**Background**

Laboratories that run assays overnight need someone to carry microplates between instruments. We want a mobile robot with an arm that fetches a plate from one instrument and sets it down in the next, while staff work around it. We are a small builder of laboratory machines.

**Goals**

- Handle ANSI/SLAS microplates (127.76 x 85.48 mm) with a payload of 0.5 kg, and keep hold of a plate if power fails.
- Carry three plates on board, which the arm loads and unloads itself.
- Serve nests 600 to 1,100 mm above the floor, with the plate's centre up to 500 mm beyond the front of the base.
- Move along a bench while facing it, and turn on the spot in a 900 mm aisle.
- Drive at 1 m/s and cross door sills of 5 mm.
- Run 4 hours at an average of 250 W from a 48 V supply, and recharge unattended within 2 hours.

**Constraints**

- Height at most 1,700 mm, so that staff see over it; mass at most 110 kg.
- From 1 m/s it stops within 0.5 m without tipping, also when power fails.
- Stability as for laboratory equipment (IEC 61010-1): a push of a fifth of its weight at its top must not tip it.
- Vertical arm motion keeps to ISO/TS 15066 for a hand: 140 N held, 280 N struck.
- A spilled plate must not wet the electronics.
- Ten robots a year. Parts and work should cost at most 45,000 euros each, and all dies and forms together at most 10,000 euros.
- Our mills have three axes, and powder-printed pieces can be at most 400 mm long.

---

## What the aisle, the sill and the push ask

I plan on 90 kg, so each of three wheels carries 294 N on average; with the centre of mass off the middle, one may carry about 380 N. A 160 mm wheel on a 5 mm sill has a lever of √(80² − 75²) = 28 mm and needs 380 N x 0.028 m = 10.6 N m for a moment. The battery must give 250 W x 4 h = 1,000 Wh. The push is 0.2 x 883 N = 177 N at 1.5 m, or 265 N m. That is hard for a narrow robot with a tall arm.

## Layout

| Choice | Taken | Rejected | Why |
|---|---|---|---|
| Base | three driven, steered wheels | two driven wheels and castors | cannot move sideways along a bench |
| | | four steered wheels | wheels at the same radius give a tipping lever of 175 mm, not 124, but need springs, two more motors and two more drives; the cost aim decides |
| Arm | vertical joints on a lift | six-axis arm | several joints carry weight and need brakes; here only the lift does, and the plate stays level |
| Column | fixed | telescopic | 750 mm of lift already fits below 1,700 mm |
| Lift drive | toothed belt | screw | a screw's friction hides the contact force from the motor |

The base is a rounded triangle, about 690 mm wide in every direction. With the inner link swung sideways and the arm folded, the elbow lies furthest out, 396 mm from the centre, so the robot turns within 792 mm.

## Steering without twisting cables

A motor in the wheel would limit steering by its cables. Both motors therefore stand still on the module housing. The drive passes by belt (18:72) to a shaft on the steering axis, then by a bevel pair (15:60) to the wheel. The wheel runs 25 mm beside that axis. With the drive motor still, steering rolls it a quarter as far, which software makes up for.

## An arm that reaches a bench and its own back

Links of 302 and 289 mm and 140 mm to the plate's centre give 728 mm at the elbow's 12° limit. The shoulder is 178 mm ahead of the centre and the base's front is at 315, which leaves 591 mm beyond it. The plate rack stands behind the column. The arm reaches it with the shoulder at 84° of its 93°.

| Axis | Needs | Has, rated / peak |
|---|---|---|
| Wheel, 16:1 | 10.6 N m for a moment at a sill | 9.5 / 15 N m |
| Steering, 40:1 | about 10 N m: locked wheel dragged round 25 mm (0.8 x 380 N x 0.025 m = 7.6) plus tread twist | 11 / 20 N m |
| Lift, 4:1 | arm's weight, about 100 N | 170 / 230 N; brake 200 N |
| Shoulder, 15.75:1 | about 1.1 kg m² stretched; 90° in 0.7 s at peak | 8.1 / 15 N m |
| Elbow, 16:1 | about 0.23 kg m² | 3.3 / 6 N m |
| Wrist, 8:1 | about 0.015 kg m² | 1 / 2 N m |
| Jaws, pinion radius 12 mm | 2 x 20 N of spring when open | 50 / 60 N |

Shoulder and elbow each run in two angular contact bearings, back to back. They bear 7.8 kN x 0.033 m = 257 N m. The stretched arm asks about 21 N m, and 80 with 100 N leaning on the wrist.

The column is open at the front for the carriage. Foot and cap tie its ends, but its twist under the shoulder's peak torque must be tested.

## Keeping the plate without power

Springs close the jaws and the motor opens them. At about 10 N a jaw and a friction of 0.5, two pads hold 10 N, twice the payload. The motor adds about 13 N a jaw in normal work.

## Staying upright

The chassis is 10 mm steel, which keeps the centre of mass at an estimated 404 mm or lower, 28 mm forward. With the wheel offsets turned inward the lever is 124 − 25 − 28 = 71 mm. That allows 10° of slope, or 1.7 m/s².

Six ball castors hang 6 mm above the floor. A push that lifts a wheel sets the robot on two of them.

## Pieces for ten robots a year

| Pieces | Material | Process and what it asks |
|---|---|---|
| Chassis plate | mild steel S235 | laser; threads and countersinks after |
| Housings, forks, links, gripper body | aluminium 6061-T6 | three-axis milling; pockets open to one side |
| Column, front cover | aluminium 6063-T6 | extrusion; screw ports in the section |
| Spindles, axles, joint shafts | steel C45 | turning; bearing seats in one chucking where they must align |
| Drive shafts, steering gears and their pinions | alloy steel 42CrMo4 | turning; gears hobbed |
| Made pulleys | aluminium 6061-T6 | milling; grooves drilled first |
| Battery and electronics trays, scanner brackets | aluminium 5052-H32 | laser, some folded |
| Bumpers, domes, ducts | PA12 | powder printing; each bumper corner in two halves |
| Skirts, deck cover | ABS | thermoforming, then trimming |
| Plate rack | ABS | milled shelves, sides cut from sheet |
| Slot-tape rollers | acetal | turning |

Moulds for the covers would break the tooling limit. Motors, bearings, rails, belts, three safety scanners, the 48 V 25 Ah battery, computer and drives are bought.

## Cables across moving joints

A flat harness 2.7 mm thick rolls beside the lift at a radius of 27 mm. A round cable then passes through the hollow shoulder and elbow shafts, coiled in a tray over each. The wrist turns 960° either way and has a slip ring. The camera's cable runs over the column to a spring reel.

## Assembly and service

1. Build wheel modules, links and lift as units. Where a shaft is pressed into two bearings, press one at a time, with its inner ring backed.
2. Screw castors, scanners, drives, posts and modules to the chassis; add trays, deck and deck cover.
3. Fit rail, carriage, foot and cap to the column. Controller, lift belt and shoulder motor go in through its open front; then hang the arm.
4. Bolt arm and rack to the deck, the rack's four screws through O-rings in the deck cover. Battery, bumpers and skirts go on last, with an O-ring and a large washer under each skirt's screw.

A module slides out at its corner. The battery comes out from below, with the robot on a stand.

## Check against the brief

- **Plate and payload:** jaws open from 77 to 133 mm, met; 0.5 kg and the grip without power, to be tested.
- **Three plates on board:** three nests, met; loading them, to be tested. The arm gets down to 478 mm and the lowest nest's floor is at 482, but the jaws have only 2.4 mm a side to open there.
- **Nest heights:** met, plate underside from 478 to 1,228 mm.
- **Reach:** 591 mm with the base as drawn; to be worked out again for the wider one.
- **Bench and aisle:** bench met, the wheels steer to any direction. Turning takes 792 mm with the arm folded sideways, and perhaps more once the base is wider: to be checked against the 900.
- **Speed:** met, 790°/s on an 80 mm radius is 1.1 m/s.
- **Sills:** to be tested; the castors leave only 1 mm.
- **Run time:** met with a new battery, 1,200 Wh against 1,000.
- **Recharge:** about 1.4 h at 15 A through two contacts in the front, to be tested. The dock and its charger, which unattended charging needs, aren't in the model yet and must be drawn before release.
- **Height:** met, about 1,515 mm.
- **Mass:** 90 kg estimated, more with the wider base; to be weighed.
- **Stopping:** the controller's 1.5 m/s² needs 0.33 m. Without power the brakes' 150 N and about 25 N of drag give 175 N / 90 kg = 1.94 m/s², or 0.26 m. In a straight stop the wheel offsets lie across the way, so the lever is 124 − 28 = 96 mm and the tipping limit 9.81 x 96 / 404 = 2.3 m/s². In curves the offsets count against it, and the controller holds the sideways acceleration to 0.2 m/s², or 0.45 m/s on a radius of 1 m; with the 1.94 that makes √(1.94² + 0.2²) = 1.95 m/s². From that radius up the wheels stand at most 14° out of line, which leaves a lever of 84 mm and a limit of 9.81 x 84 / 404 = 2.04 m/s², a thin margin. In tighter curves the lever may fall to 71 mm and the limit to 1.72 m/s², so there the controller also holds the speed to 0.3 m/s: that can lift the centre of mass by 0.3² / (2 x 9.81) = 0.0046 m, or 4.6 mm, and tipping takes √(404² + 71²) − 404 = 6.2 mm. All to be tested.
- **Push:** missed. About 70 N at hand height lifts a wheel. On two castors the robot stands at best 883 N x (0.245 − 0.028) m = 192 N m, and an estimated 170 once its tilt is taken off, against 265; it may also roll away. I kept the base too narrow, and ballast would not help, since the push grows with the weight. Castors and base must reach further out, yet still turn in the 900 mm aisle, until every tipping line lies 265 / 883 = 0.30 m from the centre of mass, tilt taken off and the arm in its worst pose; that moves the front castors from 0.245 to at least 0.30 + 0.028 = 0.33 m ahead of the middle, and further by what the tilt and a stretched arm take. If the front moves out with them, the first 83 mm leave 508 mm of reach and the rest may take it below 500, so the castors must then stand closer behind the front, or the links grow longer. The bumpers may need more printed pieces. The model that follows doesn't have the wider base and its castors yet; it must have them before release.
- **Hand forces:** to be tested. Upward, about 130 to 135 N remains over the arm's weight; a strike is estimated at 270 N. Both rest on the controller's limits.
- **Spills:** to be tested. Seal, gland and gaskets are fitted. The seven screws of rack and skirts would let a spill through the deck cover, so each has an O-ring in its hole there, squeezed from 3 to 2.5 mm by the rack's foot or by a large washer.
- **Cost and tooling:** not costed. Three modules, printed and formed covers, and bought drives serve them. Parts and work must still be priced against the 45,000 euros, and the extrusion dies and thermoforming forms against the 10,000.
- **Own machines:** met; milled pieces need three axes, and the longest printed piece is about 350 mm.

Other trade-offs: stretched out, the robot needs its wheel offsets parked toward the bench, or it stands on only about 7°. The computer keeps the arm folded until the steering encoders show them parked; should it fail, the castors catch the robot. The rubber-sleeved joint stops back up the controller and will not absorb a runaway at full speed. At the shoulder that is ½ x 1.1 x (6.3 rad/s)² = 22 J; caught within 5°, or 0.087 rad, it would wrench the column with about 250 N m. So a safe speed limit slows both joints toward their stops, the shoulder's in the arm controller and the elbow's in its own drive. How fast they may still strike is set once the stops are tested. A dead robot rolls only after six hand releases behind the skirt are thrown.

design.py (build123d, millimetres) builds the pieces and their assembly, and ends with product, the parts list, where each made piece names the folder of its shop programs. Its other words: bodies: what moves as one, the first standing still; joins: how the copies of a body hold; joints: a tree, each at 0 in the pose drawn; couples: gears, screws, belts and cables; rolls: how it runs on the floor; springs: their two ends; cables: drawn only; order: each copy with the way it comes from, and how far; show: about six seconds of the product at work; along: threaded on before the wire is fixed; yearly: how many are made in a year; spec: the ratings, loads, sizes and flows of such a product; drives: what moves each axis; tools: tool points with their payload. Part 1 of 6:

FILE: design.py
"""Laboratory mobile manipulator: a base on three steered wheels, a four-axis SCARA with a microplate gripper, and a plate hotel."""

from functools import cache
from math import acos, atan2, cos, degrees, hypot, pi, radians, sin, sqrt, tan

from build123d import *


# ---------------------------------------------------------------- covers of the base
CORNERS = (0, 120, 240)  # domes and wheel modules
SIDES = (180, 300, 60)  # scanners, skirt and infill panels; the first side is the front
BUMPER_ROWS = [(30, 350, 291), (70, 369, 305), (110, 376, 313), (150, 373, 315), (185, 364, 312), (212, 355, 305), (240, 343, 295)]  # height, reach at a corner, reach at a side
BUMPER_CREST = [(-6, 231), (0, 236), (6, 231), (12, 214), (18, 194), (24, 183), (30, 180), (36, 179), (66, 179)]  # angle from the corner, height
BUMPER_WALL, BUMPER_ROLL = 3, (20, 15)  # the top edge rolls inward: width, height
ARCH_FOOT, ARCH_HEAD, ARCH_TOP, ARCH_R, ARCH_DEPTH = 170, 143, 121, 42, 13  # recess in each side: half widths, height, corner, depth
BUMPER_SCREWS = [(266, 113), (244, 134)]
DOME_CENTRE, DOME_R, DOME_WALL = (230, 0, 112), 150, 2.5
WINDOW_R, WINDOW_Z = 98, 91
DOME_LUGS, DOME_LUG_X = [(107, 72), (90, 150)], 316  # (y, z), both sides
DOME_MESH, DOME_HOLE = 25, (4, 13)  # side of the triangular grid; smallest and largest hole
SKIRT_ROWS = [(200, 351, 309), (212, 343, 302), (240, 324, 287), (280, 293, 267), (330, 259, 245), (380, 235, 229), (422, 221, 221), (440, 217, 217)]
SKIRT_Z, SKIRT_WALL, SEAM = (212, 421.5), 2.4, 1.2
SEAM_SHIFT = SEAM / 2 / sin(radians(60))
BULGE = (46, 62, 6)  # over each scanner: half width, height, rise
FLAP_W, FLAP_Z, FLAP_RISE = 37, (258, 286), 3
MAGNET_R, MAGNET_ANGLE, MAGNET, KEEPER = 201, 36, (13, 18), (12, 2)  # they hold the skirt
SKIRT_LOCK, BUMPER_GAP = (MAGNET_R, 0), 1.5  # the screw that locks a panel
INFILL_Z, INFILL_SCREWS = (44.5, 127), [(248, -92), (248, 92)]
CONTACT, CONTACT_Z, CONTACT_X, CONTACT_PITCH = (50, 10, 4), (74, 102), 301, 30
TERMINAL, LUG = (8, 8.5), (8, 16, 0.8)  # behind a contact: its boss, and the ring lug on it
DECK_D, DECK_TOP, DECK_RIM, DECK_WALL, DECK_DRAFT = 445, 452, 30, 2.5, 3
CHASSIS_Z, CHASSIS_T, CHASSIS_REACH = 44, 10, (335, 272)
DECK_PLATE_D, DECK_PLATE_T = 426, 12
CASTOR, CASTOR_GAP, CASTOR_PAIRS = (36, 25.4), 6, [(245, 110), (200, 110), (200, 110)]  # body and ball; over the floor; by side, furthest out under the arm
FAN, FAN_X, FAN_Z, FAN_PITCH, DUCT_WALL, DUCT_SCREWS = (80, 25), 196, 352, 71.5, 2, [(182, 25), (182, -25)]  # on the last side
VENT, VENT_Z = (5, 65), [FAN_Z + 10 * k for k in range(-3, 4)]  # the slots before the fan
SEAL, SEAL_GAP, GLAND = 3, 2.5, (16, 1.5, 20)  # the square seal round the arm's foot and its room; the gland's thread, pitch and flats
LARGE_WASHER = (15, 5.3, 1.2)  # ISO 7093 M5, over the seal rings of the skirts' screws
FLOOR = CHASSIS_Z + CHASSIS_T
DECK_FACE = DECK_TOP - DECK_WALL
DECK_UNDER = DECK_FACE - DECK_PLATE_T

# ---------------------------------------------------------------- wheel module, about its steering axis
MODULE_R, WHEEL_ROOM, WHEEL_WAY = 248, 95, 130
WHEEL_D, RIM_D, WHEEL_Y, DISH_D, DISH_Y = 160, 144, (8, 42), 138, 20
RIM_GROOVE = (141, 22, 30)  # it keys the tread: diameter, from, to
AXLE_Z = WHEEL_D / 2
BEVEL_M, BEVEL_TEETH, BEVEL_FACE, BEVEL_SHIFT, BEVEL_HUB = 1.5, (15, 60), 11, 0.4, 58
BEVEL_SCREWS_R = 27.5
CROWN_W, CROWN_Y, CROWN_Z = 60, (-24, 46), (163, 175)
CHEEK_T, CHEEK_SCREW_X, AXLE_SPIGOT, AXLE_RELIEF = 10, 22, 4, 0.5
CASE_D, CASE_FLOOR, CASE_NECK, FELT_T, FELT_GAP = (97, 108), -15, (13, 6), 2, 1.7
HOUSING_Z, WING_Z, HUB_D = (180, 211), 199, 90
STEER_BEARING_Z, SHAFT_BEARING_Z, PINION_BEARING_Z = (180, 196), 199, AXLE_Z + BEVEL_HUB
SPINDLE_TOP, SPINDLE_SCREWS_R, RETAINER_SCREWS_R = 208, 17.5, 39
GEAR_M, GEAR_TEETH, PINION_TEETH, BACKLASH = 1.5, 80, 20, 0.1
GEAR_CENTRES = GEAR_M * (GEAR_TEETH + PINION_TEETH) / 2
STEER_GEAR_Z, GEAR_FACE, PINION_FACE = 213, 10, 12
DRIVE_TEETH, DRIVE_BELT, DRIVE_BELT_W, DRIVE_PULLEY_Z, DRIVE_HUB_TOP = (18, 72), 300, 15, (225.5, 241.5), 252
DRIVE_BEARING, STEER_BEARING = 151, 209  # where the two motors stand, in degrees from outward
MOTOR_PLATE_Z, MOTOR_PLATE_SLIDE = (248, 254), 2
DRIVE_SCREWS, STEER_SCREWS = 49.5, 34
STANDOFFS = [(-18, 103), (-18, -103), (-110, 0)]
MOTOR_SPACERS = [(-29, 74), (-29, -74), (-105, 40), (-105, -40)]
HOUSING_OUTLINE = [(86, 36), (-6, 117), (-34, 117), (-128, 44)]
TRAY_SCREWS = [(-120, 20), (-120, -20)]
HOME_SENSOR, SENSOR_PITCH = (0, -52), 0.5  # M5 x 0.5, IEC 60947-5-2
GUARD_WALL, GUARD_BACK, GUARD_SCREWS = 2, -19, [(12, 75), (12, -75)]
LIGHT_BOARD, LIGHT_X, LIGHT_SCREWS, LIGHT_GAP = (34, 52), 68, [(-10, 19), (-10, -19)], 18
BOARD_T = 1.6

# ---------------------------------------------------------------- inside the base
POST_R, POST_D = 155, 25
BATTERY, BATTERY_X, STRAP_W, STRAP_FOOT, SHEET_T = (200, 190, 132), 10, 64, 125, 2
KEYHOLE_D, KEYHOLE_SLIDE = 10.5, 9
BATTERY_Z, BATTERY_SOCKET = CHASSIS_Z - SHEET_T, (10, 36, 18)
STRAP_SCREWS = [(BATTERY_X + x, y) for x in (-13, 13) for y in (-115, 115)]
SCANNER_X, SCANNER_W, SCANNER_Z, SCANNER_TOP = (176, 282), 102, (74, 184), 226
SCANNER_AXIS = SCANNER_X[1] - 49
SCANNER_SCREWS, BRACKET_SCREWS = [(y, z) for y in (-36, 36) for z in (95, 155)], [(x, y) for x in (198, 222) for y in (-36, 36)]
WHEEL_DRIVES = [(160, 88), (160, -88)]
TRAY_FLAT, TRAY_T, PILLAR_H, BRACKET_T = 134, 6, 75, 3
TRAY_Z = (HOUSING_Z[1], HOUSING_Z[1] + TRAY_T + PILLAR_H)
PILLARS = [(x, y) for x in (-105, 105) for y in (-48, 48)]
UNITS = {
    "Wheel drive": (52, 44, 30), "Converter": (120, 66, 42), "Contactor": (42, 42, 56), "Precharge resistor": (50, 16, 16), "Brake chopper": (56, 40, 36), "Charging diode": (48, 40, 24),
    "Computer": (130, 52, 112), "Safety controller": (100, 45, 95), "Network switch": (90, 26, 70),
}
LOWER_UNITS = [("Converter", (0, -82)), ("Contactor", (-42, -14)), ("Contactor", (42, -14)), ("Precharge resistor", (42, 36)), ("Brake chopper", (40, 84)), ("Charging diode", (-44, 84))]
UPPER_UNITS = [("Computer", (0, 6)), ("Safety controller", (0, 65)), ("Network switch", (0, 106))]
POWER_BOARD, POWER_AT, POWER_SCREWS, POWER_GAP = (140, 90), (0, -68), (130, 80), 6  # on the upper tray, its fuses open behind a skirt panel
POWER_PLUGS = {"battery": (62, 0), "arm": (-62, 0), "arm logic": (-61, 20), "contactor": (-23, 36), "chopper": (23, 36), "converter": (23, -36), "charger": (-23, -36), "bus": (63, 21), "logic": (62, -22)}
DRIVE_PLUGS = [(46, 36), (46, -36), (-46, 36), (-46, -36), (0, -36), (0, 36)]
PLUG_PEGS = (16.04, 2.12)  # of the contactors' plug, Molex Mega-Fit: pitch, offset
TRAY_WAYS, BOARD_WAYS = [(-104, 0), (104, 0)], [(-92, -66), (92, -66)]
BUSHES = {"Joint": (18, 10.5), "Tray": (30, TRAY_T), "Foot": (22, DECK_PLATE_T)}  # hole, length
STOP_AT, MAIN_SWITCH_AT, PANEL_HOLE = (-28, 162), (25, 165), 22.5  # 22 mm panel devices, IEC 60947-5-1
ISOLATOR = (46, 60)

# ---------------------------------------------------------------- hotel and microplate
PLATE = (127.76, 85.48, 14.35)  # ANSI/SLAS 1 and 2
WELL_PITCH = 9  # ANSI/SLAS 4
HOTEL_AT, HOTEL_TURN, HOTEL_W, HOTEL_L = (122, 81), 25, 106, 140
HOTEL_SIDE_T, SHELF_T, HOTEL_FOOT_T = 4, 10, 5
SHELF_Z, HOTEL_LID_Z = [475 + 84 * k for k in range(3)], 716
NEST, NEST_R, NEST_DEPTH, SHELF_SCREW_Y = (86.5, 128.8), 1.6, 3, 52
HOTEL_SCREWS = (60, 90)
HOTEL_BASE_Z = DECK_TOP + HOTEL_FOOT_T

# ---------------------------------------------------------------- column
FOOT, FOOT_X, FOOT_T, DOWEL_SLIDE = (200, 235), -68, 12, 1
FOOT_SCREWS, FOOT_DOWELS, FOOT_CABLE = [(x, y) for x in (-154, 18) for y in (-103, 103)], [(-68, -103), (-68, 103)], (-72, -8)
COLUMN_Z = DECK_FACE + FOOT_T
COLUMN_H, COLUMN_WALL, CAP_T = 1028, 4, 6
COLUMN_TOP = COLUMN_Z + COLUMN_H
COLUMN_FRONT, COLUMN_BELLY, COLUMN_BACK = (-99, 62), (-42, 71), (28, 54)
SLOT_Y, TAPE_W, TAPE_T = (31, 45), 13, 0.05
ROLLER_D, ROLLER_X, ROLLER_RISE, ROLLER_BLOCK, ROLLER_SCREW_X = 29, -81, 17, ((-87, -67), (22, 30.8), 24), (-82, -72)  # the tapes' rollers
PORTS, COVER_PORTS = [(-90, 54.5), (-90, -54.5), (10, 55), (10, -55)], [(-94, 8), (-94, -8)]
EARTH_SCREW = (54.5, 500)
COVER_T, COVER_SCREW = 10, (0, COLUMN_TOP + CAP_T / 2)
COLUMN_STOP, WHEEL_BUTTON, BRAKE_BUTTON, CAMERA_WAY = (33, 900), (33, 955), (33, 1005), (47, 40)
SADDLE_X, SADDLE_Y, SADDLE_R, SADDLE_RISE, SADDLE_SCREWS = (-82, 8), -38, 25, 17, [(-55, -30), (-20, -30)]  # under the camera's cable on the cap
REEL, REEL_AT, REEL_WAYS, REEL_SCREWS = (76, 20), (14, 545), [(33, -18), (42, 40)], [(0, 501), (0, 589)]  # it takes that cable in, behind the column

# ---------------------------------------------------------------- lift
LIFT_RANGE = (-450, 300)
LIFT_FORCE, LIFT_TENSION = (170, 230), 250  # N: rated, and at the safe limit; in the long belt at rest
RAIL_X, RAIL_Z, RAIL_PITCH = 18, (566, 1486), 60
CARRIAGE_X, CARRIAGE_Z, BLOCK_Z, BLOCK_SCREWS = (-20, -10), (-73, 77), (-45, 52), 26
YOKE_Z, YOKE_HALF, EAR_Y, EAR_SCREW_X, PILLAR_TOP = (6, 26), 29.5, (33, 43.5), (-108, -121, -134), 60
YOKE_SCREWS = [(y, z) for y in (-24.5, 24.5) for z in (16, 52)]
SHOULDER_MOTOR_X, IDLERS, FACE_SCREWS = -52.5, [(-81, 24), (-81, -24)], 28.3
BELTS = {3: (0.38, 1.9, 1.22, 1.2), 5: (0.57, 3.2, 2.1, 1.7)}  # HTD pitch: pitch line over the rim, groove width and depth, belt's back
TIP_R = {3: 0.3, 5: 0.45}
LIFT_TEETH, LIFT_BELT_Y, LIFT_PULLEY_Z = 16, (31, 43), (545, 1470)
SHOULDER_BELT_W = 15
IDLER = {"Shoulder idler": (14, 5, SHOULDER_BELT_W, 3), "Lift idler": (LIFT_TEETH, 5, 12, 2)}  # teeth, pitch, belt's width, belt over the seat
BELT_FLANGE, MOTOR_SLIDE, LIFT_MOTOR_SLIDE, JACK_GAP, JACK_PITCH = 1.5, 3, 1.6, 4, 39
LIFT_FIRST_TEETH, LIFT_FIRST_BELT, LIFT_FIRST_W = (18, 72), 252, 12
LIFT_MOTOR_Z, LIFT_BRACKET_X, LIFT_BRACKET_Y, LIFT_BRACKET_TOP, LIFT_MOTOR_Y = 494, (-64, 12), (18, 44), 558, 36
LIFT_SCREWS_R, KEY_HOLE, BELT_KEEP = 20, 6, 0.6
LIFT_BRACKET_SCREWS, IDLER_BRACKET_Y = [(-58, 31), (6, 40)], (45, 55)
CLAMP_Z, CLAMP_L, CLAMP_TEETH = -27, 62, 12
CLAMP_SCREWS = [(y, CLAMP_Z + z) for y in (28, 46) for z in (-16, 16)]
FLAT_CABLE, FLAT_Y = (13.5, 2.7), -41.25  # the flat harness: width, thickness; its middle
LOOP_Z, LOOP_R = 790, 10 * FLAT_CABLE[1]  # foot of its rolling loop, which moves half as far as the lift
GUIDE_X, GUIDE_Y, GUIDE_Z, GUIDE_PILLAR, CLAMP_T = (-60, 4), (-52, -24), (575, 1150), 20, 6
GUIDE_SCREWS = [(-30, z) for z in (600, 865, 1130)]
ANCHOR_X, ANCHOR_Y, ANCHOR_SCREWS = (-59, -33), -49.5, [(-37, 10), (-37, 22)]
BUFFER, BUFFER_AT = (12, 15), (-15, 24.5)
ENCODER_RELIEF = (26, 4, 6, 6.5)  # in the lift bracket's top: length, depth, height, corner
CONTROLLER_X, CONTROLLER_Y, CONTROLLER_Z, CONTROLLER_SCREWS = (-4, 24), (-48, -20), (1190, 1470), [(-33, 1210), (-33, 1440)]
CONTROLLER_SOCKETS = [(-39, 1240 + 35 * k) for k in range(6)]

# ---------------------------------------------------------------- arm
SHOULDER_X, SHOULDER_Z = -178, 1097
INNER_L, OUTER_L, TOOL_L = 302, 289, 140
SHOULDER_R, ELBOW_R, WRIST_R = 54, 45, 33
SHOULDER_H, INNER_H, OUTER_H, GRIPPER_H, JOINT_GAP = 56, 63, 41, 40, 1
POSE = {"shoulder": 40.5, "elbow": 166, "wrist": -157.5}  # from the stretched arm
LIMIT = {"shoulder": (-93, 93), "elbow": (12, 348), "wrist": (-960, 960)}  # the outer link passes under the inner one
WALL, LID_T, BAND_T, BOSS_INSET, CUTTER_R = 3, 3, 4, 4.5, 5.5
SHOULDER_BACK = SHOULDER_X - COLUMN_FRONT[0] + JOINT_GAP
CAMERA_PLATE_T, CAMERA_PLATE_X, CAMERA_X, CAMERA, LENS = 4, 62, 200, (45, 29), (52, 28)
C_MOUNT = 25.4  # 1"-32 UN
CAMERA_SCREWS = [(CAMERA_X + x, y) for x in (8, 37) for y in (-9, 9)]
CLIPS, CAMERA_CABLE_D = [(38, 10), (-4, 16)], 4
CAMERA_LOOP = (165, 100, 110)  # the cable's slack for the shoulder's swing bows out toward this point, beside the inner link

# joints and belts of the arm
LIP, JOINT_BEARING_Z, JOINT_TOP, JOINT_BOSS_D, JOINT_RETAINER_R, JOINT_SCREWS_R, HOLLOW_D = 2, (2, 14), 24, 69, 30.5, 13.25, 18
JOINT_SHOULDERS = (40, 50)  # for the inner rings and for the outer ones
FLANGE_D, FLANGE_T, FLANGE_SCREWS_R, SPIGOT_D, LINK_ROOT, SHOULDER_FLOOR = 62, 6, 24, 24, 34, 16
STOP_R, STOP_PIN, STOP_GROOVE, STOP_SLEEVE, STOPS = 39, (6, 16), (7, 4), 9, {"shoulder": (75, 285), "elbow": (180,)}
JOINT_PULLEY_Z, JOINT_TEETH, SHOULDER_TEETH = (28.5, 44.5), 72, (20, 45)
MOTOR_TEETH, CLUSTER_TEETH, WRIST_TEETH = 15, (18, 60), 36
FIRST_BELT, SHOULDER_BELT, ELBOW_BELT, WRIST_BELT = 225, 425, 450, 363
CLUSTER_Z, CLUSTER_FACES, LIFT_CLUSTER_FACES = {"elbow": 29, "wrist": 19}, {"elbow": (16, 8), "wrist": (10, 8)}, (16, 13)
TENSION_BLOCK, TENSION_SCREWS = (20, 44, 9), [(0, 16), (0, -16)]
FLAT_MOTOR_SCREWS_R, MOTOR_PAD, HEAD_SLOT = 15, WALL + 2, (6.2, 2)
LINK_DRIVE, LINK_DRIVE_X, LINK_DRIVE_SOCKETS = (24, 46, 12), 234, {"in": -16.5, "motor": -5.5, "encoder": 5.5, "out": 16.5}
COIL_WALL, COIL_LEG, COIL_HUB = 1.2, (9, 8), 36  # a coil's tray: its wall, its legs (across, and high under the screw), its opening
COILS = {  # the cable; the tray's inner radius and top; the line on which the cable leaves it, and the grip on that line; the legs
    "shoulder": (4.5, 42.5, 52.5, 37.5, (-48, -36), [(-26, 45), (-26, -45), (46, 0)]),
    "elbow": (4, 35, 59.5, 31, (-54, -44), [(-38, 37.5), (-38, -37.5)]),
}
COIL_FLOOR = JOINT_PULLEY_Z[1] + 1 + COIL_WALL
WRIST_TOP, WRIST_RETAINER_R, WRIST_SCREWS_R, WRIST_PULLEY_Z, BRIDGE_Z, THIN_T = 16, 22.5, 10, (19, 29), 32.5, 1.5
BRIDGE_T, SLIP_RING_SCREWS, SLIP_ROTOR_D, WRIST_PILOT, WRIST_RECESS = 2, [(0, 8.6), (0, -8.6)], 8, 12, 3

# ---------------------------------------------------------------- gripper
GRIPPER_X, GRIPPER_W, GRIPPER_LID_T = (-25, 58), 136, 4
OPENING = (77, 133)
PLATE_Z, PAD, SQUEEZE = -22, (10, 7, 1), 0.14
MOUNT_X, MOUNT_Y, MOUNT_H, FINGER_T = (50, 70), (17, PLATE[1] / 2 + PAD[2] - SQUEEZE), 24, 3
FINGER_OUTLINE = [(59.5, 31.5), (70, 31.5), (70, 12), (96, -9), (185, -9), (185, -17), (92, -17), (59.5, 9)]
FINGER_SCREWS, FINGER_DOWELS, JAW_DOWEL = [(64.75, z) for z in (16, 23)], [(64.75, z) for z in (10.5, 28.5)], (2.5, 8)
# its mechanism
GRIPPER_BOSSES = [(-18, 61), (-18, -61), (20, 63.5), (20, -63.5)]
FRAME_X, FRAME_SCREWS, PINION_Z = (29, 35), [(32, 38), (32, -38)], 19.5
JAW_Y, JAW_SCREWS, RACK_X, JAW_RAIL_Y, JAW_RAIL_HOLES = 26, (10, 15), (45, 50), (7, 64.5), (16, 36, 56)
JAW_RAIL, JAW_SLIDE = (9, 6.5), (28.9, 20)  # size 9: width and height; length and width
RACK_M, JAW_TEETH, RACK_LENGTH, RACK_BACK, RACK_HEAD = 0.5, 48, 55.5, 16, 8.5
DATUM_H, RACK_SINK, RACK_DOWELS = 1.2, 1.5, [(0, 4.5), (0, -4.5)]
SPRING_PIN, SPRING_PIN_D, SPRING_PIN_L, SPRING_NECK = (-61.5, 13), 2.5, 12, 10
SPRING_X, SPRING_D, SPRING_WIRE, RACK_PIN = FRAME_X[0] + SPRING_NECK, 5, 0.7, (0, SPRING_PIN[1])
GRIPPER_PLUGS, LIGHT_PLUG = {"supply": (-8, -9), "motor": (10, 4)}, (-11, 0)
GRIPPER_BOARD, GRIPPER_BOARD_AT, GRIPPER_BOARD_SCREWS, GRIPPER_BOARD_Z = (40, 36), (2, -33), [(-10, 11), (10, -11)], 7

# motors, brakes and encoders: diameter, from and to behind the mounting face; their keyed sockets: bearing, how far behind, how far proud
CANS = {
    "Drive motor": (60, 0, 75, [(-90, 45, 7)]), "Drive brake": (58, 75, 110, [(-90, 92, 7)]), "Drive encoder": (48, 110, 128, [(-90, 119, 7)]),
    "Steering gearbox": (40, 0, 45, []), "Steering motor": (40, 45, 112, [(90, 80, 7)]), "Steering brake": (40, 112, 138, [(90, 124, 7)]), "Steering encoder": (36, 138, 154, [(90, 146, 7)]),
    "Lift motor": (56, 0, 55, [(-90, 49, 0)]), "Lift brake": (50, 55, 82, [(-90, 66, 0)]), "Lift encoder": (40, 82, 94, [(-90, 88, 0)]),
    "Shoulder gearbox": (52, 0, 28, []), "Shoulder motor": (56, 28, 78, [(-80, 46, 0)]), "Shoulder encoder": (40, 78, 90, [(-60, 84, 0)]),
    "Elbow motor": (60, 0, 28, [(-25, 17, 0), (25, 17, 0)]), "Wrist motor": (50, 0, 18, [(-40, 8, 0), (40, 8, 0)]), "Gripper motor": (22, 0, 48, [(180, 17, 0)]),
}
SOCKET = (11, 7, 4)  # outside, bore, depth
HAND_RELEASES = ("Drive brake", "Steering brake")

# bore, outside, width; ISO 15
BEARINGS = {"Steering": (45, 68, 12), "Shaft": (12, 24, 6), "Pinion": (12, 28, 8), "Wheel": (15, 35, 15.9), "Joint": (35, 55, 10), "Wrist": (25, 37, 7), "Cluster": (5, 11, 5), "Lift": (6, 15, 5)}
SLIP, PRESS, RING_PRESS = 0.04, 0.02, 0.01  # a pilot's play; how tight a dowel sits, and a bearing's ring (k5, N7)
KEYS = {8: (2, 1.2, 1), 10: (3, 1.8, 1.4), 12: (4, 2.5, 1.8)}  # DIN 6885, by shaft: width, depth in the shaft and in the hub


# ================================================================ features
CUT = Mode.SUBTRACT
PITCH = {2: 0.4, 2.5: 0.45, 3: 0.5, 4: 0.7, 5: 0.8, 6: 1, 8: 1.25}
CLEARANCE = {2: 2.4, 2.5: 2.9, 3: 3.4, 4: 4.5, 5: 5.5, 6: 6.6, 8: 9}
CAP_HEAD = {2: 3.8, 2.5: 4.5, 3: 5.5, 4: 7, 5: 8.5, 6: 10, 8: 13}
CENTRE = [(0, 0)]


def polar(r, angle, about=(0, 0)):
    return about[0] + r * cos(radians(angle)), about[1] + r * sin(radians(angle))


def ring(r, count, start=0, about=(0, 0)):
    return [polar(r, start + 360 * k / count, about) for k in range(count)]


def grid(dx, dy, about=(0, 0)):
    return [(about[0] + sx * dx / 2, about[1] + sy * dy / 2) for sx in (-1, 1) for sy in (-1, 1)]


def both(points):
    """The points and their mirror images across the x axis."""
    return [(x, s * y) for x, y in points for s in (1, -1)]


def moved(points, place):
    return [tuple((place * Pos(x, y)).position)[:2] for x, y in points]


def around(points, angles):
    return [p for a in angles for p in moved(points, Rot(0, 0, a))]


def face_at(side, at):
    """A place on a face that looks toward side. Its (u, v) are (x, y) on z faces, (y, z) on x faces and (x, z) on y faces."""
    axis, out = side[1], 1 if side[0] == "+" else -1
    turn = {"z": Rot(90 - 90 * out, 0, 0), "x": Rot(0, 90 * out, 0), "y": Rot(-90 * out, 0, 0)}[axis]
    return lambda u, v: Pos({"z": (u, v, at), "x": (at, u, v), "y": (u, at, v)}[axis]) * turn


def on(side, at, points):
    return [face_at(side, at)(*p) for p in points]


def polygon(points, plane=Plane.XY):
    return Face(Wire.make_polygon([plane.from_local_coords(p) for p in points]))


def half_section(profile):
    """The section of a round piece, from (diameter, z) corners."""
    return polygon([(d / 2, z) for d, z in profile], Plane.XZ)


def disc(d, z0, z1, points=CENTRE, mode=Mode.ADD, side="+z"):
    add([place * Solid.make_cylinder(d / 2, z1 - z0) for place in on(side, z0, points)], mode=mode)


def block(x, y, z, r=0, mode=Mode.ADD, along=Axis.Z):
    """A box between the given limits, its edges along one axis rounded."""
    box = Solid.make_box(x[1] - x[0], y[1] - y[0], z[1] - z[0], Plane((x[0], y[0], z[0])))
    add(box.fillet(r, box.edges().filter_by(along)) if r else box, mode=mode)


def span(size, middle=0):
    return middle - size / 2, middle + size / 2


def raise_(sketch, z0, z1, mode=Mode.ADD):
    extrude(Pos(0, 0, z0) * sketch, z1 - z0, dir=(0, 0, 1), mode=mode)


def holes(profile, side, at, points):
    tool = Solid.revolve(half_section([(0, 0), *profile, (0, profile[-1][1])]), 360, Axis.Z)
    add([place * tool for place in on(side, at, points)], mode=CUT)


def drilled(d, depth):
    return [(d, 0), (d, -depth)]


def clear(m, depth):
    return drilled(CLEARANCE[m], depth)


def tapped(m, depth):
    """A blind thread, with three pitches of drilled hole under it."""
    core = round(m - PITCH[m], 2)
    return [(m, 0), (m, -depth), (core, -depth), (core, -depth - 3 * PITCH[m])]


def counterbored(m, depth, sink):
    d = CAP_HEAD[m] + (0.5 if m < 5 else 1)
    return [(d, 0), (d, -sink), (CLEARANCE[m], -sink), (CLEARANCE[m], -depth)]


def countersunk(m, depth):
    return [(2.24 * m, 0), (CLEARANCE[m], (CLEARANCE[m] - 2.24 * m) / 2), (CLEARANCE[m], -depth)]


def seat(d, depth, lip=None, through=None):
    """An H7 bore with a lead-in, and the smaller bore of its shoulder."""
    return [(d + 1, 0), (d, -0.5), (d, -depth), *([(lip, -depth), (lip, -through)] if lip else [])]


def through(rows, x):
    """The smooth curve through rows (x, a, b, ...), at x."""
    k = max(0, min(len(rows) - 2, sum(r[0] <= x for r in rows) - 1))
    h = rows[k + 1][0] - rows[k][0]
    t = (x - rows[k][0]) / h

    def rise(i, j):
        a, b = rows[max(i - 1, 0)], rows[min(i + 1, len(rows) - 1)]
        return h * (b[j] - a[j]) / (b[0] - a[0])

    return [(1 + 2 * t) * (1 - t) ** 2 * rows[k][j] + t * (1 - t) ** 2 * rise(k, j) + t * t * (3 - 2 * t) * rows[k + 1][j] + t * t * (t - 1) * rise(k + 1, j) for j in range(1, len(rows[0]))]


def spline(points, marks=None):
    return Edge.make_spline(points, parameters=marks or list(range(len(points))))


def closed(curve, *corners):
    """A curve closed by straight lines through the corners."""
    path = [curve @ 1, *map(Vector, corners), curve @ 0]
    return Wire([curve, *(Edge.make_line(a, b) for a, b in zip(path, path[1:]))])


def crescent(outer, inner, marks=None):
    """The section of a wall, between two curves."""
    back = marks and [marks[-1] - m for m in marks[::-1]]
    return Wire([spline(outer, marks), Edge.make_line(outer[-1], inner[-1]), spline(inner[::-1], back), Edge.make_line(inner[0], outer[0])])


def steps(a, b, count):
    return [a + (b - a) * k / count for k in range(count + 1)]


def tube(outside, bore, length):
    with BuildPart() as piece:
        disc(outside, 0, length)
        disc(bore, 0, length, mode=CUT)
    return piece.part


def slots(width, length, points, turn=0):
    """Slots along x, or turned from it, as a sketch."""
    with BuildSketch() as sketch:
        with Locations(*points):
            SlotCenterToCenter(length, width, rotation=turn)
    return sketch.sketch


def arc_slot(r, width, start, end, about=(0, 0)):
    with BuildSketch() as sketch:
        SlotArc(Edge.make_three_point_arc(*(polar(r, a, about) for a in steps(start, end, 2))), width)
    return sketch.sketch


def key_back(d):
    """How far a key's back lies from the axis of its shaft."""
    return d / 2 + KEYS[d][0] - KEYS[d][1]


def keyway(d, z0, z1):
    """Through a hub, on +x."""
    block((0, d / 2 + KEYS[d][2]), span(KEYS[d][0]), (z0, z1), mode=CUT)


def rounded(corners, r):
    with BuildSketch() as sketch:
        add(polygon(corners))
        fillet(sketch.vertices(), r)
    return sketch.sketch


def sharp(sketch):
    """The vertices of a sketch in hand at which its edges aren't tangent."""
    found = []
    for vertex in sketch.vertices():
        ways = [e % t for e in sketch.edges() for t in (0, 1) if (e @ t - Vector(vertex)).length < 1e-4]
        if len(ways) == 2 and ways[0].cross(ways[1]).length > 0.01:
            found.append(vertex)
    return found


def wrap(circles, grow=0):
    """The face inside a band that lies round circles (x, y, r), listed anticlockwise."""
    normals = [degrees(atan2(b[1] - a[1], b[0] - a[0]) - acos((a[2] - b[2]) / hypot(b[0] - a[0], b[1] - a[1]))) for a, b in zip(circles, circles[1:] + circles[:1])]
    edges = []
    for k, (x, y, r) in enumerate(circles):
        start, turn = normals[k - 1], (normals[k] - normals[k - 1]) % 360
        after = circles[(k + 1) % len(circles)]
        edges.append(Edge.make_three_point_arc(*(polar(r + grow, start + turn * t, (x, y)) for t in (0, 0.5, 1))))
        edges.append(Edge.make_line(polar(r + grow, normals[k], (x, y)), polar(after[2] + grow, normals[k], after)))
    return Face(Wire(edges))


def folded(line, t, plane):
    """The section of a sheet that is folded square along its middle line, at an inner radius of one thickness."""
    points, sides = [Vector(p) for p in line], []
    ways = [(b - a).normalized() for a, b in zip(points, points[1:])]
    for off in (t / 2, -t / 2):
        left = [Vector(-w.Y, w.X) * off for w in ways]
        at, edges = points[0] + left[0], []
        for k in range(1, len(points) - 1):
            start, end = points[k] - ways[k - 1] * 1.5 * t + left[k - 1], points[k] + ways[k] * 1.5 * t + left[k]
            edges += [Edge.make_line(at, start), Edge.make_tangent_arc(start, ways[k - 1], end)]
            at = end
        sides.append([*edges, Edge.make_line(at, points[-1] + left[-1])])
    ends = [Edge.make_line(sides[0][k] @ u, sides[1][k] @ u) for k, u in ((0, 0), (-1, 1))]
    return plane * Face(Wire([*sides[0], *sides[1], *ends]))


def flank(module, teeth, r, shift=0, backlash=BACKLASH):
    """Half the angle, in degrees, that an involute tooth of 20 degrees takes at radius r."""
    pitch_r, angle = module * teeth / 2, radians(20)
    roll = acos(min(1, pitch_r * cos(angle) / r))
    return degrees((pi * module / 2 + 2 * shift * module * tan(angle) - backlash) / (2 * pitch_r) + tan(angle) - angle - tan(roll) + roll)


def spur(module, teeth, backlash=BACKLASH):
    """The face of a spur gear, a tooth on +x."""
    tip, root = module * (teeth / 2 + 1), module * (teeth / 2 - 1.25)
    side = [(r, flank(module, teeth, r, 0, backlash)) for r in (root, module * teeth / 2, tip)]
    edges = []
    for a in steps(0, 360, teeth)[:-1]:
        up, down = [polar(r, a - half) for r, half in side], [polar(r, a + half) for r, half in side[::-1]]
        edges += [Edge.make_three_point_arc(*up), Edge.make_three_point_arc(up[2], polar(tip, a), down[0]), Edge.make_three_point_arc(*down), Edge.make_line(down[2], polar(root, a + 360 / teeth - side[0][1]))]
    return Face(Wire(edges))


def rim(teeth, pitch=3):
    """The outside radius of an HTD pulley."""
    return teeth * pitch / (2 * pi) - BELTS[pitch][0]


def grooves(teeth, pitch=3):
    _, width, depth, _ = BELTS[pitch]
    return ring(rim(teeth, pitch) - depth + width / 2, teeth)


@cache
def toothed(teeth, pitch=3):
    """An HTD pulley's face, the tips of its teeth rounded for the belt's roots."""
    with BuildSketch() as face:
        Circle(rim(teeth, pitch))
        with Locations(*grooves(teeth, pitch)):
            Circle(BELTS[pitch][1] / 2, mode=CUT)
        fillet([v for v in face.vertices() if hypot(v.X, v.Y) > rim(teeth, pitch) - 0.01], TIP_R[pitch])
    return face.sketch


def centres(small, large, length):
    """The distance between two 3M pulleys that a stock belt gives."""
    free = length - 1.5 * (small + large)
    return round((free + sqrt(free**2 - 2 * ((large - small) * 3 / pi) ** 2)) / 4, 1)


def inner_ring_d(name):
    bore, outside, _ = BEARINGS[name]
    return round(bore + 0.32 * (outside - bore), 1)


# ================================================================ covers of the base
def trefoil(corner, side, angle, inset=0):
    """The point of a rounded triangle where its edge looks toward angle; a corner lies on +x."""
    mean, lobe, t = (corner + side) / 2, (corner - side) / 2, radians(angle)
    out, along = mean + lobe * cos(3 * t) - inset, -3 * lobe * sin(3 * t)
    return out * cos(t) - along * sin(t), out * sin(t) + along * cos(t)


def skin(rows, angle, z, inset=0):
    return Vector(*trefoil(*through(rows, z), angle, inset), z)


def side_skin(rows, angle, z, inset=0):
    """The same with the middle of a side on +x."""
    return skin(rows, 60 + angle, z, inset).rotate(Axis.Z, -60)


def core(rows, inset, z0, z1, angles=(-12, 72)):
    """All that lies behind the skin, over half a side."""
    return Solid.make_loft([closed(spline([skin(rows, a, z, inset) for a in steps(*angles, 14)]), (0, 0, z)) for z in steps(z0, z1, 6)])


def on_ray(rows, bearing, z, inset):
    """The point of the skin that lies toward bearing, seen from the middle of the base."""
    low, high = bearing - 30, bearing + 30
    for _ in range(30):
        p = skin(rows, (low + high) / 2, z, inset)
        low, high = ((low + high) / 2, high) if degrees(atan2(p.Y, p.X)) < bearing else (low, (low + high) / 2)
    return Vector(*polar(hypot(p.X, p.Y), bearing), z)


def bumper_section(bearing):
    crest, (wide, high) = through(BUMPER_CREST, bearing)[0], BUMPER_ROLL
    sides = []
    for wall in (0, BUMPER_WALL):
        line = [(wall, z) for z in steps(BUMPER_ROWS[0][0], crest - high - 9, 7)]
        line += [(wide - (wide - wall) * cos(radians(t)), crest - high + (high - wall) * sin(radians(t))) for t in (0, 22, 44, 66, 88)]
        sides.append([on_ray(BUMPER_ROWS, bearing, z, inset) for inset, z in line])
    return crescent(*sides, [*steps(0, 140, 7), 150, 157, 164, 171, 178])


def arch(grow):
    """The recess in a side, as a bar pointing out of it."""
    with BuildSketch(Plane.YZ.offset(150)) as outline:
        Polygon((-ARCH_FOOT - grow, 20), (ARCH_FOOT + grow, 20), (ARCH_HEAD + grow, ARCH_TOP + grow), (-ARCH_HEAD - grow, ARCH_TOP + grow), align=None)
        fillet(outline.vertices().group_by(Axis.Y)[-1], ARCH_R + grow)
    return Solid.extrude(outline.sketch.face(), (250, 0, 0)).rotate(Axis.Z, 60)


def window(grow, x0=290):
    return Solid.make_cylinder(WINDOW_R + grow, 400 - x0, Plane((x0, 0, WINDOW_Z), z_dir=(1, 0, 0)))


@cache
def make_bumper_left():
    """Half of a corner's bumper. The halves are bonded over the dome and painted as one, since a whole corner is too long for the printer"""
    low = BUMPER_ROWS[0][0]
    sections = [bumper_section(a) for a in steps(-3, 63, 22)]
    behind = core(BUMPER_ROWS, BUMPER_WALL / 2, low + 0.5, 200)
    with BuildPart() as lugs:
        block((236, 330), (106, 142), (CHASSIS_Z - 6, CHASSIS_Z))  # tab under the chassis
        disc(11, DOME_LUG_X, 380, DOME_LUGS, side="+x")  # bosses for the dome
        add(behind, mode=Mode.INTERSECT)
    with BuildPart() as bumper:
        add(Solid.make_loft(sections))
        add((arch(BUMPER_WALL) & behind) - core(BUMPER_ROWS, ARCH_DEPTH, low - 5, 140, (-15, 75)))  # return round the recess
        add(arch(0), mode=CUT)
        add(lugs.part)
        add(window(0), mode=CUT)
        add(core(SKIRT_ROWS, -BUMPER_GAP, SKIRT_Z[0] - BUMPER_GAP, 260), mode=CUT)
        raise_(polygon([(SEAM_SHIFT, 0), (500, 0), polar(500, 60, (SEAM_SHIFT, 0))]), 0, 300, Mode.INTERSECT)
        holes(clear(4, 7), "-z", CHASSIS_Z - 6, BUMPER_SCREWS)
        holes(drilled(2.3, 8), "-x", DOME_LUG_X, DOME_LUGS)
    return bumper.part


def make_bumper_right():
    with BuildPart() as bumper:
        add(make_bumper_left().mirror(Plane.XZ))
    return bumper.part


def ball(r):
    return Solid.make_sphere(r, Plane(DOME_CENTRE), angle1=-50, angle2=50, angle3=140).rotate(Axis(DOME_CENTRE, (0, 0, 1)), -70)


def dome_holes():
    """Triangles on a triangular grid; they shrink toward the rim and leave the brow plain."""
    row, tools = DOME_MESH * sqrt(3) / 2, []
    for j in range(-5, 5):
        for i in range(-8, 7):
            right = (i + j) % 2 == 0
            u, v = (j + (1 if right else 2) / 3) * row, i * DOME_MESH / 2
            way = Vector(*polar(cos(v / DOME_R), degrees(u / DOME_R)), sin(v / DOME_R))
            y, z = DOME_R * way.Y, DOME_CENTRE[2] + DOME_R * way.Z
            if hypot(y, z - WINDOW_Z) < WINDOW_R - 8 and BUMPER_ROWS[0][0] + 7 < z < WINDOW_Z + 76:
                size = DOME_HOLE[1] - (DOME_HOLE[1] - DOME_HOLE[0]) * min(1, hypot(y, 1.15 * (z - WINDOW_Z + 5)) / WINDOW_R) ** 2
                plane = Plane(Vector(DOME_CENTRE) + way * (DOME_R - DOME_WALL - 1), x_dir=Vector(0, 0, 1).cross(way), z_dir=way)
                tools.append(Solid.extrude(polygon(ring(size / sqrt(3), 3, 0 if right else 60), plane), way * (DOME_WALL + 2)))
    return tools


DOME_SCREWS = [(s * y, z) for y, z in DOME_LUGS for s in (1, -1)]


def make_dome():
    low = BUMPER_ROWS[0][0]
    with BuildPart() as dome:
        add(ball(DOME_R) & window(-0.5, DOME_LUG_X - 3))
        add(ball(DOME_R - DOME_WALL) & window(-0.5 - DOME_WALL), mode=CUT)
        for y, z in DOME_SCREWS:  # lugs behind the bumper's bosses
            root = polar(WINDOW_R - 1.75, degrees(atan2(z - WINDOW_Z, y)), (0, WINDOW_Z))
            across = polar(5, degrees(atan2(z - WINDOW_Z, y)) + 90)
            corners = [(p[0] + s * across[0], p[1] + s * across[1]) for p, s in ((root, 1), ((y, z), 1), ((y, z), -1), (root, -1))]
            extrude(polygon(corners, Plane.YZ.offset(DOME_LUG_X - 3)), 3, dir=(1, 0, 0))
            disc(10, DOME_LUG_X - 3, DOME_LUG_X, [(y, z)], side="+x")
            holes(clear(3, 3), "+x", DOME_LUG_X, [(y, z)])
        block((200, 400), (-150, 150), (-50, low), mode=CUT)
        add(dome_holes(), mode=CUT)
    return dome.part


def make_diffuser():
    """An opal shell behind the dome's holes"""
    with BuildPart() as diffuser:
        add(ball(DOME_R - DOME_WALL - 0.15) & window(-DOME_WALL - 0.65))
        add(ball(DOME_R - DOME_WALL - 1.35), mode=CUT)
        block((200, 400), (-150, 150), (-50, BUMPER_ROWS[0][0] + 2), mode=CUT)
    return diffuser.part


def infill_wall(front, back):
    return Solid.make_loft([crescent(*([side_skin(BUMPER_ROWS, a, z, inset) for a in steps(-26, 26, 12)] for inset in (front, back))) for z in steps(*INFILL_Z, 4)])


@cache
def make_infill_panel():
    with BuildPart() as panel:
        for x, y in INFILL_SCREWS:  # feet on the chassis
            block((x - 9, 320), span(24, y), (FLOOR, FLOOR + 4))
        add(infill_wall(-40, ARCH_DEPTH + 2), mode=CUT)
        add(infill_wall(ARCH_DEPTH + 0.8, ARCH_DEPTH + 3.8))
        holes(clear(4, 4), "+z", FLOOR + 4, INFILL_SCREWS)
        block((0, 400), span(2 * ARCH_FOOT + 4), span(400), mode=Mode.INTERSECT)
    return panel.part


CONTACT_SCREWS = [(y, z) for z in CONTACT_Z for y in span(CONTACT_PITCH)]
CONTACT_BACK = CONTACT_X - CONTACT[2] - 8


def make_contact_panel():
    """The front infill panel, with seats for the two charging contacts."""
    with BuildPart() as panel:
        add(make_infill_panel())
        for z in CONTACT_Z:
            block((CONTACT_BACK, CONTACT_X - 2), span(CONTACT[0] + 5), span(CONTACT[1] + 5, z), 2, along=Axis.X)
            block((CONTACT_X - CONTACT[2], 320), span(CONTACT[0] + 0.6), span(CONTACT[1] + 0.6, z), mode=CUT)
            block((CONTACT_BACK - 8, CONTACT_BACK), span(CONTACT[0]), span(CONTACT[1], z), mode=CUT)  # room for the lug
        holes(counterbored(3, 12, 3), "-x", CONTACT_BACK, CONTACT_SCREWS)
        holes(drilled(TERMINAL[0] + 0.5, 12), "-x", CONTACT_BACK, [(0, z) for z in CONTACT_Z])
    return panel.part


def make_charging_contact():
    d, length = TERMINAL
    with BuildPart() as contact:
        block(span(CONTACT[0]), span(CONTACT[1]), (0, CONTACT[2]), 1)
        disc(d, -length, 0)  # it reaches through the panel, so that the lug is screwed onto metal
        holes(drilled(3, CONTACT[2]), "+z", CONTACT[2], [(x, 0) for x in span(CONTACT_PITCH)])
        holes(tapped(4, 7), "-z", -length, CENTRE)
    return contact.part


def skirt_point(angle, z, depth=0):
    """A point of a skirt panel, depth under its outer face."""

    def outer(a, h):
        p = side_skin(SKIRT_ROWS, a, h)
        off = hypot(p.Y / BULGE[0], max(h - SKIRT_Z[0] - 8, 0) / BULGE[1])
        return p + Vector(BULGE[2] * cos(min(off, 1) * pi / 2) ** 2, 0, 0)

    normal = (outer(angle + 0.1, z) - outer(angle - 0.1, z)).cross(outer(angle, z + 0.5) - outer(angle, z - 0.5)).normalized()
    flat = hypot(normal.X, normal.Y)
    return outer(angle, z) - Vector(normal.X, normal.Y, 0) * (depth / flat**2)


SKIRT_ANGLES = [60 * (0.25 * t + 0.75 * t * abs(t)) for t in steps(-1.06, 1.06, 32)]


def seam_wedge():
    tip = (SEAM_SHIFT, 0)
    return polygon([tip, polar(500, -60, tip), (500, 0), polar(500, 60, tip)])


def hump_line():
    """(y, z) of a panel's lower edge where it follows the bumper's hump, up to the seam."""
    heights = [(a, through(BUMPER_CREST, a)[0] + BUMPER_GAP) for a in steps(15, 0, 5)]
    return [(-on_ray(SKIRT_ROWS, a, z, 0).rotate(Axis.Z, -60).Y, z) for a, z in heights]


@cache
def make_skirt_panel():
    """Its wings end above the bumpers' humps, so that it pulls straight off."""
    line, far = hump_line(), 320
    with BuildPart() as panel:
        add(Solid.make_loft([crescent(*([skirt_point(a, z, depth) for a in SKIRT_ANGLES] for depth in (0, SKIRT_WALL))) for z in steps(*SKIRT_Z, 14)]))
        raise_(seam_wedge(), 0, 500, Mode.INTERSECT)
        for s in (1, -1):
            hump = closed(spline([(0, s * y, z) for y, z in line]), (0, s * far, line[-1][1]), (0, s * far, line[0][1]))
            extrude(Face(hump), far, dir=(1, 0, 0), mode=CUT)
    return panel.part


def make_vent_panel():
    """The rear skirt panel, with the fan's outlet"""
    with BuildPart() as panel:
        add(make_skirt_panel())
        extrude(Plane.YZ.offset(FAN_X) * slots(*VENT, [(0, z) for z in VENT_Z]), 100, dir=(1, 0, 0), mode=CUT)
    return panel.part


FAN_SCREWS = grid(FAN_PITCH, FAN_PITCH, (0, FAN_Z))

def make_fan_duct():
    """It hangs under the deck. Its fan draws the room's air in at the scanners' slot and up over both trays, and blows it out: 35 m3/h take 130 W away at 11 K"""
    inside, x = FAN[0] + 2, DUCT_SCREWS[0][0]
    outside, top = inside + 2 * DUCT_WALL, FAN_Z + inside / 2
    with BuildPart() as duct:
        block((FAN_X, 300), span(outside), span(outside, FAN_Z), 5, along=Axis.X)
        add(core(SKIRT_ROWS, SKIRT_WALL + 2, FAN_Z - outside, FAN_Z + outside, (25, 95)).rotate(Axis.Z, -60), mode=Mode.INTERSECT)
        block((FAN_X + 4, 300), span(inside), span(inside, FAN_Z), 3, CUT, Axis.X)
        disc(FAN[0] - 3, FAN_X, FAN_X + 4, [(0, FAN_Z)], CUT, "+x")
        block((x - 6, FAN_X + 4), span(30), (top, top + 6))
        block(span(12, x), span(30), (top, DECK_UNDER))
        block(span(12, x), span(2 * DUCT_SCREWS[0][1] + 12), (DECK_UNDER - 5, DECK_UNDER), 3)
        holes(clear(4, 4), "+x", FAN_X + 4, FAN_SCREWS)
        holes(clear(4, 5), "+z", DECK_UNDER, DUCT_SCREWS)
    return duct.part


def make_flap_left():
    """Half of the raised finger flap on a seam, bonded to its panel."""
    sections = []
    for z, rise in zip(steps(*FLAP_Z, 2), (FLAP_RISE, 0.7 * FLAP_RISE, 1.1)):
        sections.append(crescent(*([skin(SKIRT_ROWS, a, z, -out) for a in steps(-4, 20, 6)] for out in (1.3 * rise + 0.2, 0.2))))
    with BuildPart() as flap:
        add(Solid.make_loft(sections))
        block((200, 400), span(2 * FLAP_W), (FLAP_Z[0] + 0.5, FLAP_Z[1] + 20), 7, Mode.INTERSECT, Axis.X)
        block((200, 400), (-50, SEAM / 2), span(400, 300), mode=CUT)
    return flap.part


def make_flap_right():
    with BuildPart() as flap:
        add(make_flap_left().mirror(Plane.XZ))
    return flap.part


MAGNETS, MAGNET_Z = [polar(MAGNET_R, a) for a in (-MAGNET_ANGLE, MAGNET_ANGLE)], DECK_UNDER - MAGNET[1]


def make_skirt_rail():
    """Bonded inside a skirt panel. Its channels slide under two magnets. The panel guards the drives, so it pulls off by its flaps only when a screw in the deck is out"""
    top, reach, channel = SKIRT_Z[1] - 0.5, MAGNET_ANGLE + 4, MAGNET[0] + 0.6
    with BuildPart() as rail:
        add(Solid.make_loft([closed(spline([skirt_point(a, z, SKIRT_WALL + 0.15) for a in steps(-reach, reach, 12)]), (100, 0, z)) for z in steps(top - 20, top, 2)]))
        disc(2 * (SKIRT_ROWS[-2][1] - 6), top - 21, top - 6, mode=CUT)
        disc(2 * (MAGNET_R - 10), top - 21, top, mode=CUT)
        raise_(slots(channel, 30, [(x - 15, y) for x, y in MAGNETS]), MAGNET_Z, top, CUT)
        holes(drilled(KEEPER[0] + 0.3, KEEPER[1]), "+z", MAGNET_Z, MAGNETS)
        holes(drilled(6.5, 8), "+z", top, [SKIRT_LOCK])
    return rail.part


HOTEL = Pos(*HOTEL_AT) * Rot(0, 0, HOTEL_TURN)


def deck_cap(inset, low):
    """The deck cover's shape, inset from its outside, down to the height low."""
    wall = [(DECK_D - 2 * inset - 2 * (z - DECK_TOP + DECK_RIM) * tan(radians(DECK_DRAFT)), z) for z in (low, DECK_TOP - inset)]
    with BuildPart() as cap:
        revolve(half_section([(0, low), *wall, (0, DECK_TOP - inset)]), Axis.Z)
        fillet(cap.edges().filter_by(GeomType.CIRCLE).sort_by(Axis.Z)[-1], 7 - inset)
    return cap.part


def round_foot(grow, z, mode=Mode.ADD):
    block(span(FOOT[0] + 2 * grow, FOOT_X), span(FOOT[1] + 2 * grow), z, 6 + grow, mode)


def make_foot_seal():
    """Squeezed by a sixth between the arm's foot and the deck cover, it keeps spills on the deck"""
    with BuildPart() as seal:
        round_foot((SEAL_GAP + SEAL) / 2, (0, SEAL))
        round_foot((SEAL_GAP - SEAL) / 2, (0, SEAL), CUT)
    return seal.part


def make_deck_cover():
    with BuildPart() as cover:
        add(deck_cap(0, DECK_TOP - DECK_RIM))
        add(deck_cap(DECK_WALL, DECK_TOP - DECK_RIM - 1), mode=CUT)
        round_foot(SEAL_GAP, (DECK_FACE - 1, DECK_TOP), CUT)
        holes(drilled(PANEL_HOLE, 3), "+z", DECK_TOP, [STOP_AT, MAIN_SWITCH_AT])
        for m, points in ((4, moved(grid(*HOTEL_SCREWS), HOTEL)), (5, around([SKIRT_LOCK], SIDES))):
            holes(drilled(m + 2 * SEAL, 3), "+z", DECK_TOP, points)  # each takes the seal ring round its screw
        holes(drilled(GLAND[0] + 0.6, 3), "+z", DECK_TOP, [CAMERA_WAY])
    return cover.part


# ================================================================ frame of the base
MODULES = [Rot(0, 0, a) * Pos(MODULE_R, 0) for a in CORNERS]
POSTS = around([(POST_R, 0)], SIDES)
CASTORS = [p for pair, angle in zip(CASTOR_PAIRS, SIDES) for p in around(both([pair]), [angle])]


def ears(unit, about=(0, 0)):
    """The two screws of a bought box."""
    return [(about[0] + x, about[1]) for x in span(UNITS[unit][0] + 10)]


def make_chassis_plate():
    """Of steel, which keeps the weight low. The battery comes out through its opening, and a wheel module slides out at its corner.

    The robot drives only with its arm folded. Its centre then lies 28 ahead and at most 404 high, and it stands on 10 degrees, or 1.7 m/s2, however the wheels are steered.
    Before the arm reaches out, the wheels are parked with their offsets toward the bench: raised, stretched and loaded, it then stands on 14 degrees.
    A push that lifts a wheel, 70 N at hand height, sets it on two ball castors after 3 to 5 degrees. There it stands 170 N m of the 265 that the push asks, and as the castors take the weight off the wheels, it may also roll away: base and castors must reach further out."""
    edge = Edge.make_spline([trefoil(*CHASSIS_REACH, a) for a in range(0, 360, 5)], periodic=True)
    threads = {4: around(both(BUMPER_SCREWS), CORNERS) + around(INFILL_SCREWS + [p for at in WHEEL_DRIVES for p in ears("Wheel drive", at)], SIDES), 5: STRAP_SCREWS + around(BRACKET_SCREWS, SIDES), 8: CASTORS}
    with BuildSketch() as outline:
        add(Face(Wire([edge])))
        with Locations(*MODULES):
            Circle(WHEEL_ROOM, mode=CUT)
            Rectangle(2 * WHEEL_ROOM, WHEEL_WAY, align=(Align.MIN, Align.CENTER), mode=CUT)
        with Locations((BATTERY_X - KEYHOLE_SLIDE / 2, 0)):
            Rectangle(BATTERY[0] + 7 + KEYHOLE_SLIDE, BATTERY[1] + 10, mode=CUT)
        with Locations((BATTERY_X, 0)):
            Rectangle(BATTERY[0] / 2 + BATTERY_SOCKET[0] + 2, BATTERY_SOCKET[1] + 4, align=(Align.MIN, Align.CENTER), mode=CUT)
        fillet(sharp(outline), 4)
    with BuildPart() as plate:
        raise_(outline.sketch, CHASSIS_Z, FLOOR)
        holes(countersunk(8, CHASSIS_T), "-z", CHASSIS_Z, POSTS + [p for place in MODULES for p in moved(STANDOFFS, place)])
        for m, points in threads.items():
            holes(drilled(m, CHASSIS_T), "+z", FLOOR, points)
    return plate.part


def make_deck_plate():
    with BuildPart() as plate:
        disc(DECK_PLATE_D, DECK_UNDER, DECK_FACE)
        for profile, points in (
            (countersunk(8, DECK_PLATE_T), POSTS),
            (countersunk(4, DECK_PLATE_T), around(MAGNETS, SIDES)),
            (drilled(6, DECK_PLATE_T), FOOT_SCREWS),
            (drilled(6 - PRESS, DECK_PLATE_T), FOOT_DOWELS),
            (drilled(4, DECK_PLATE_T), moved(grid(*HOTEL_SCREWS), HOTEL) + around(DUCT_SCREWS, SIDES[-1:])),
            (drilled(BUSHES["Foot"][0], DECK_PLATE_T), [FOOT_CABLE]),
            (drilled(GLAND[0], DECK_PLATE_T), [CAMERA_WAY]),
            (drilled(32, DECK_PLATE_T), [STOP_AT]),
            (drilled(ISOLATOR[0] + 4, DECK_PLATE_T), [MAIN_SWITCH_AT]),
            (drilled(5, DECK_PLATE_T), around([SKIRT_LOCK], SIDES)),
        ):
            holes(profile, "+z", DECK_FACE, points)
    return plate.part


def post(d, length):
    """A round post with an M8 thread in each end."""
    with BuildPart() as bar:
        revolve(half_section([(0, 0), (d - 1, 0), (d, 0.5), (d, length - 0.5), (d - 1, length), (0, length)]), Axis.Z)
        holes(tapped(8, 18), "-z", 0, CENTRE)
        holes(tapped(8, 18), "+z", length, CENTRE)
    return bar.part


def make_deck_post():
    return post(POST_D, DECK_UNDER - FLOOR)


def make_module_standoff():
    return post(20, WING_Z - FLOOR)
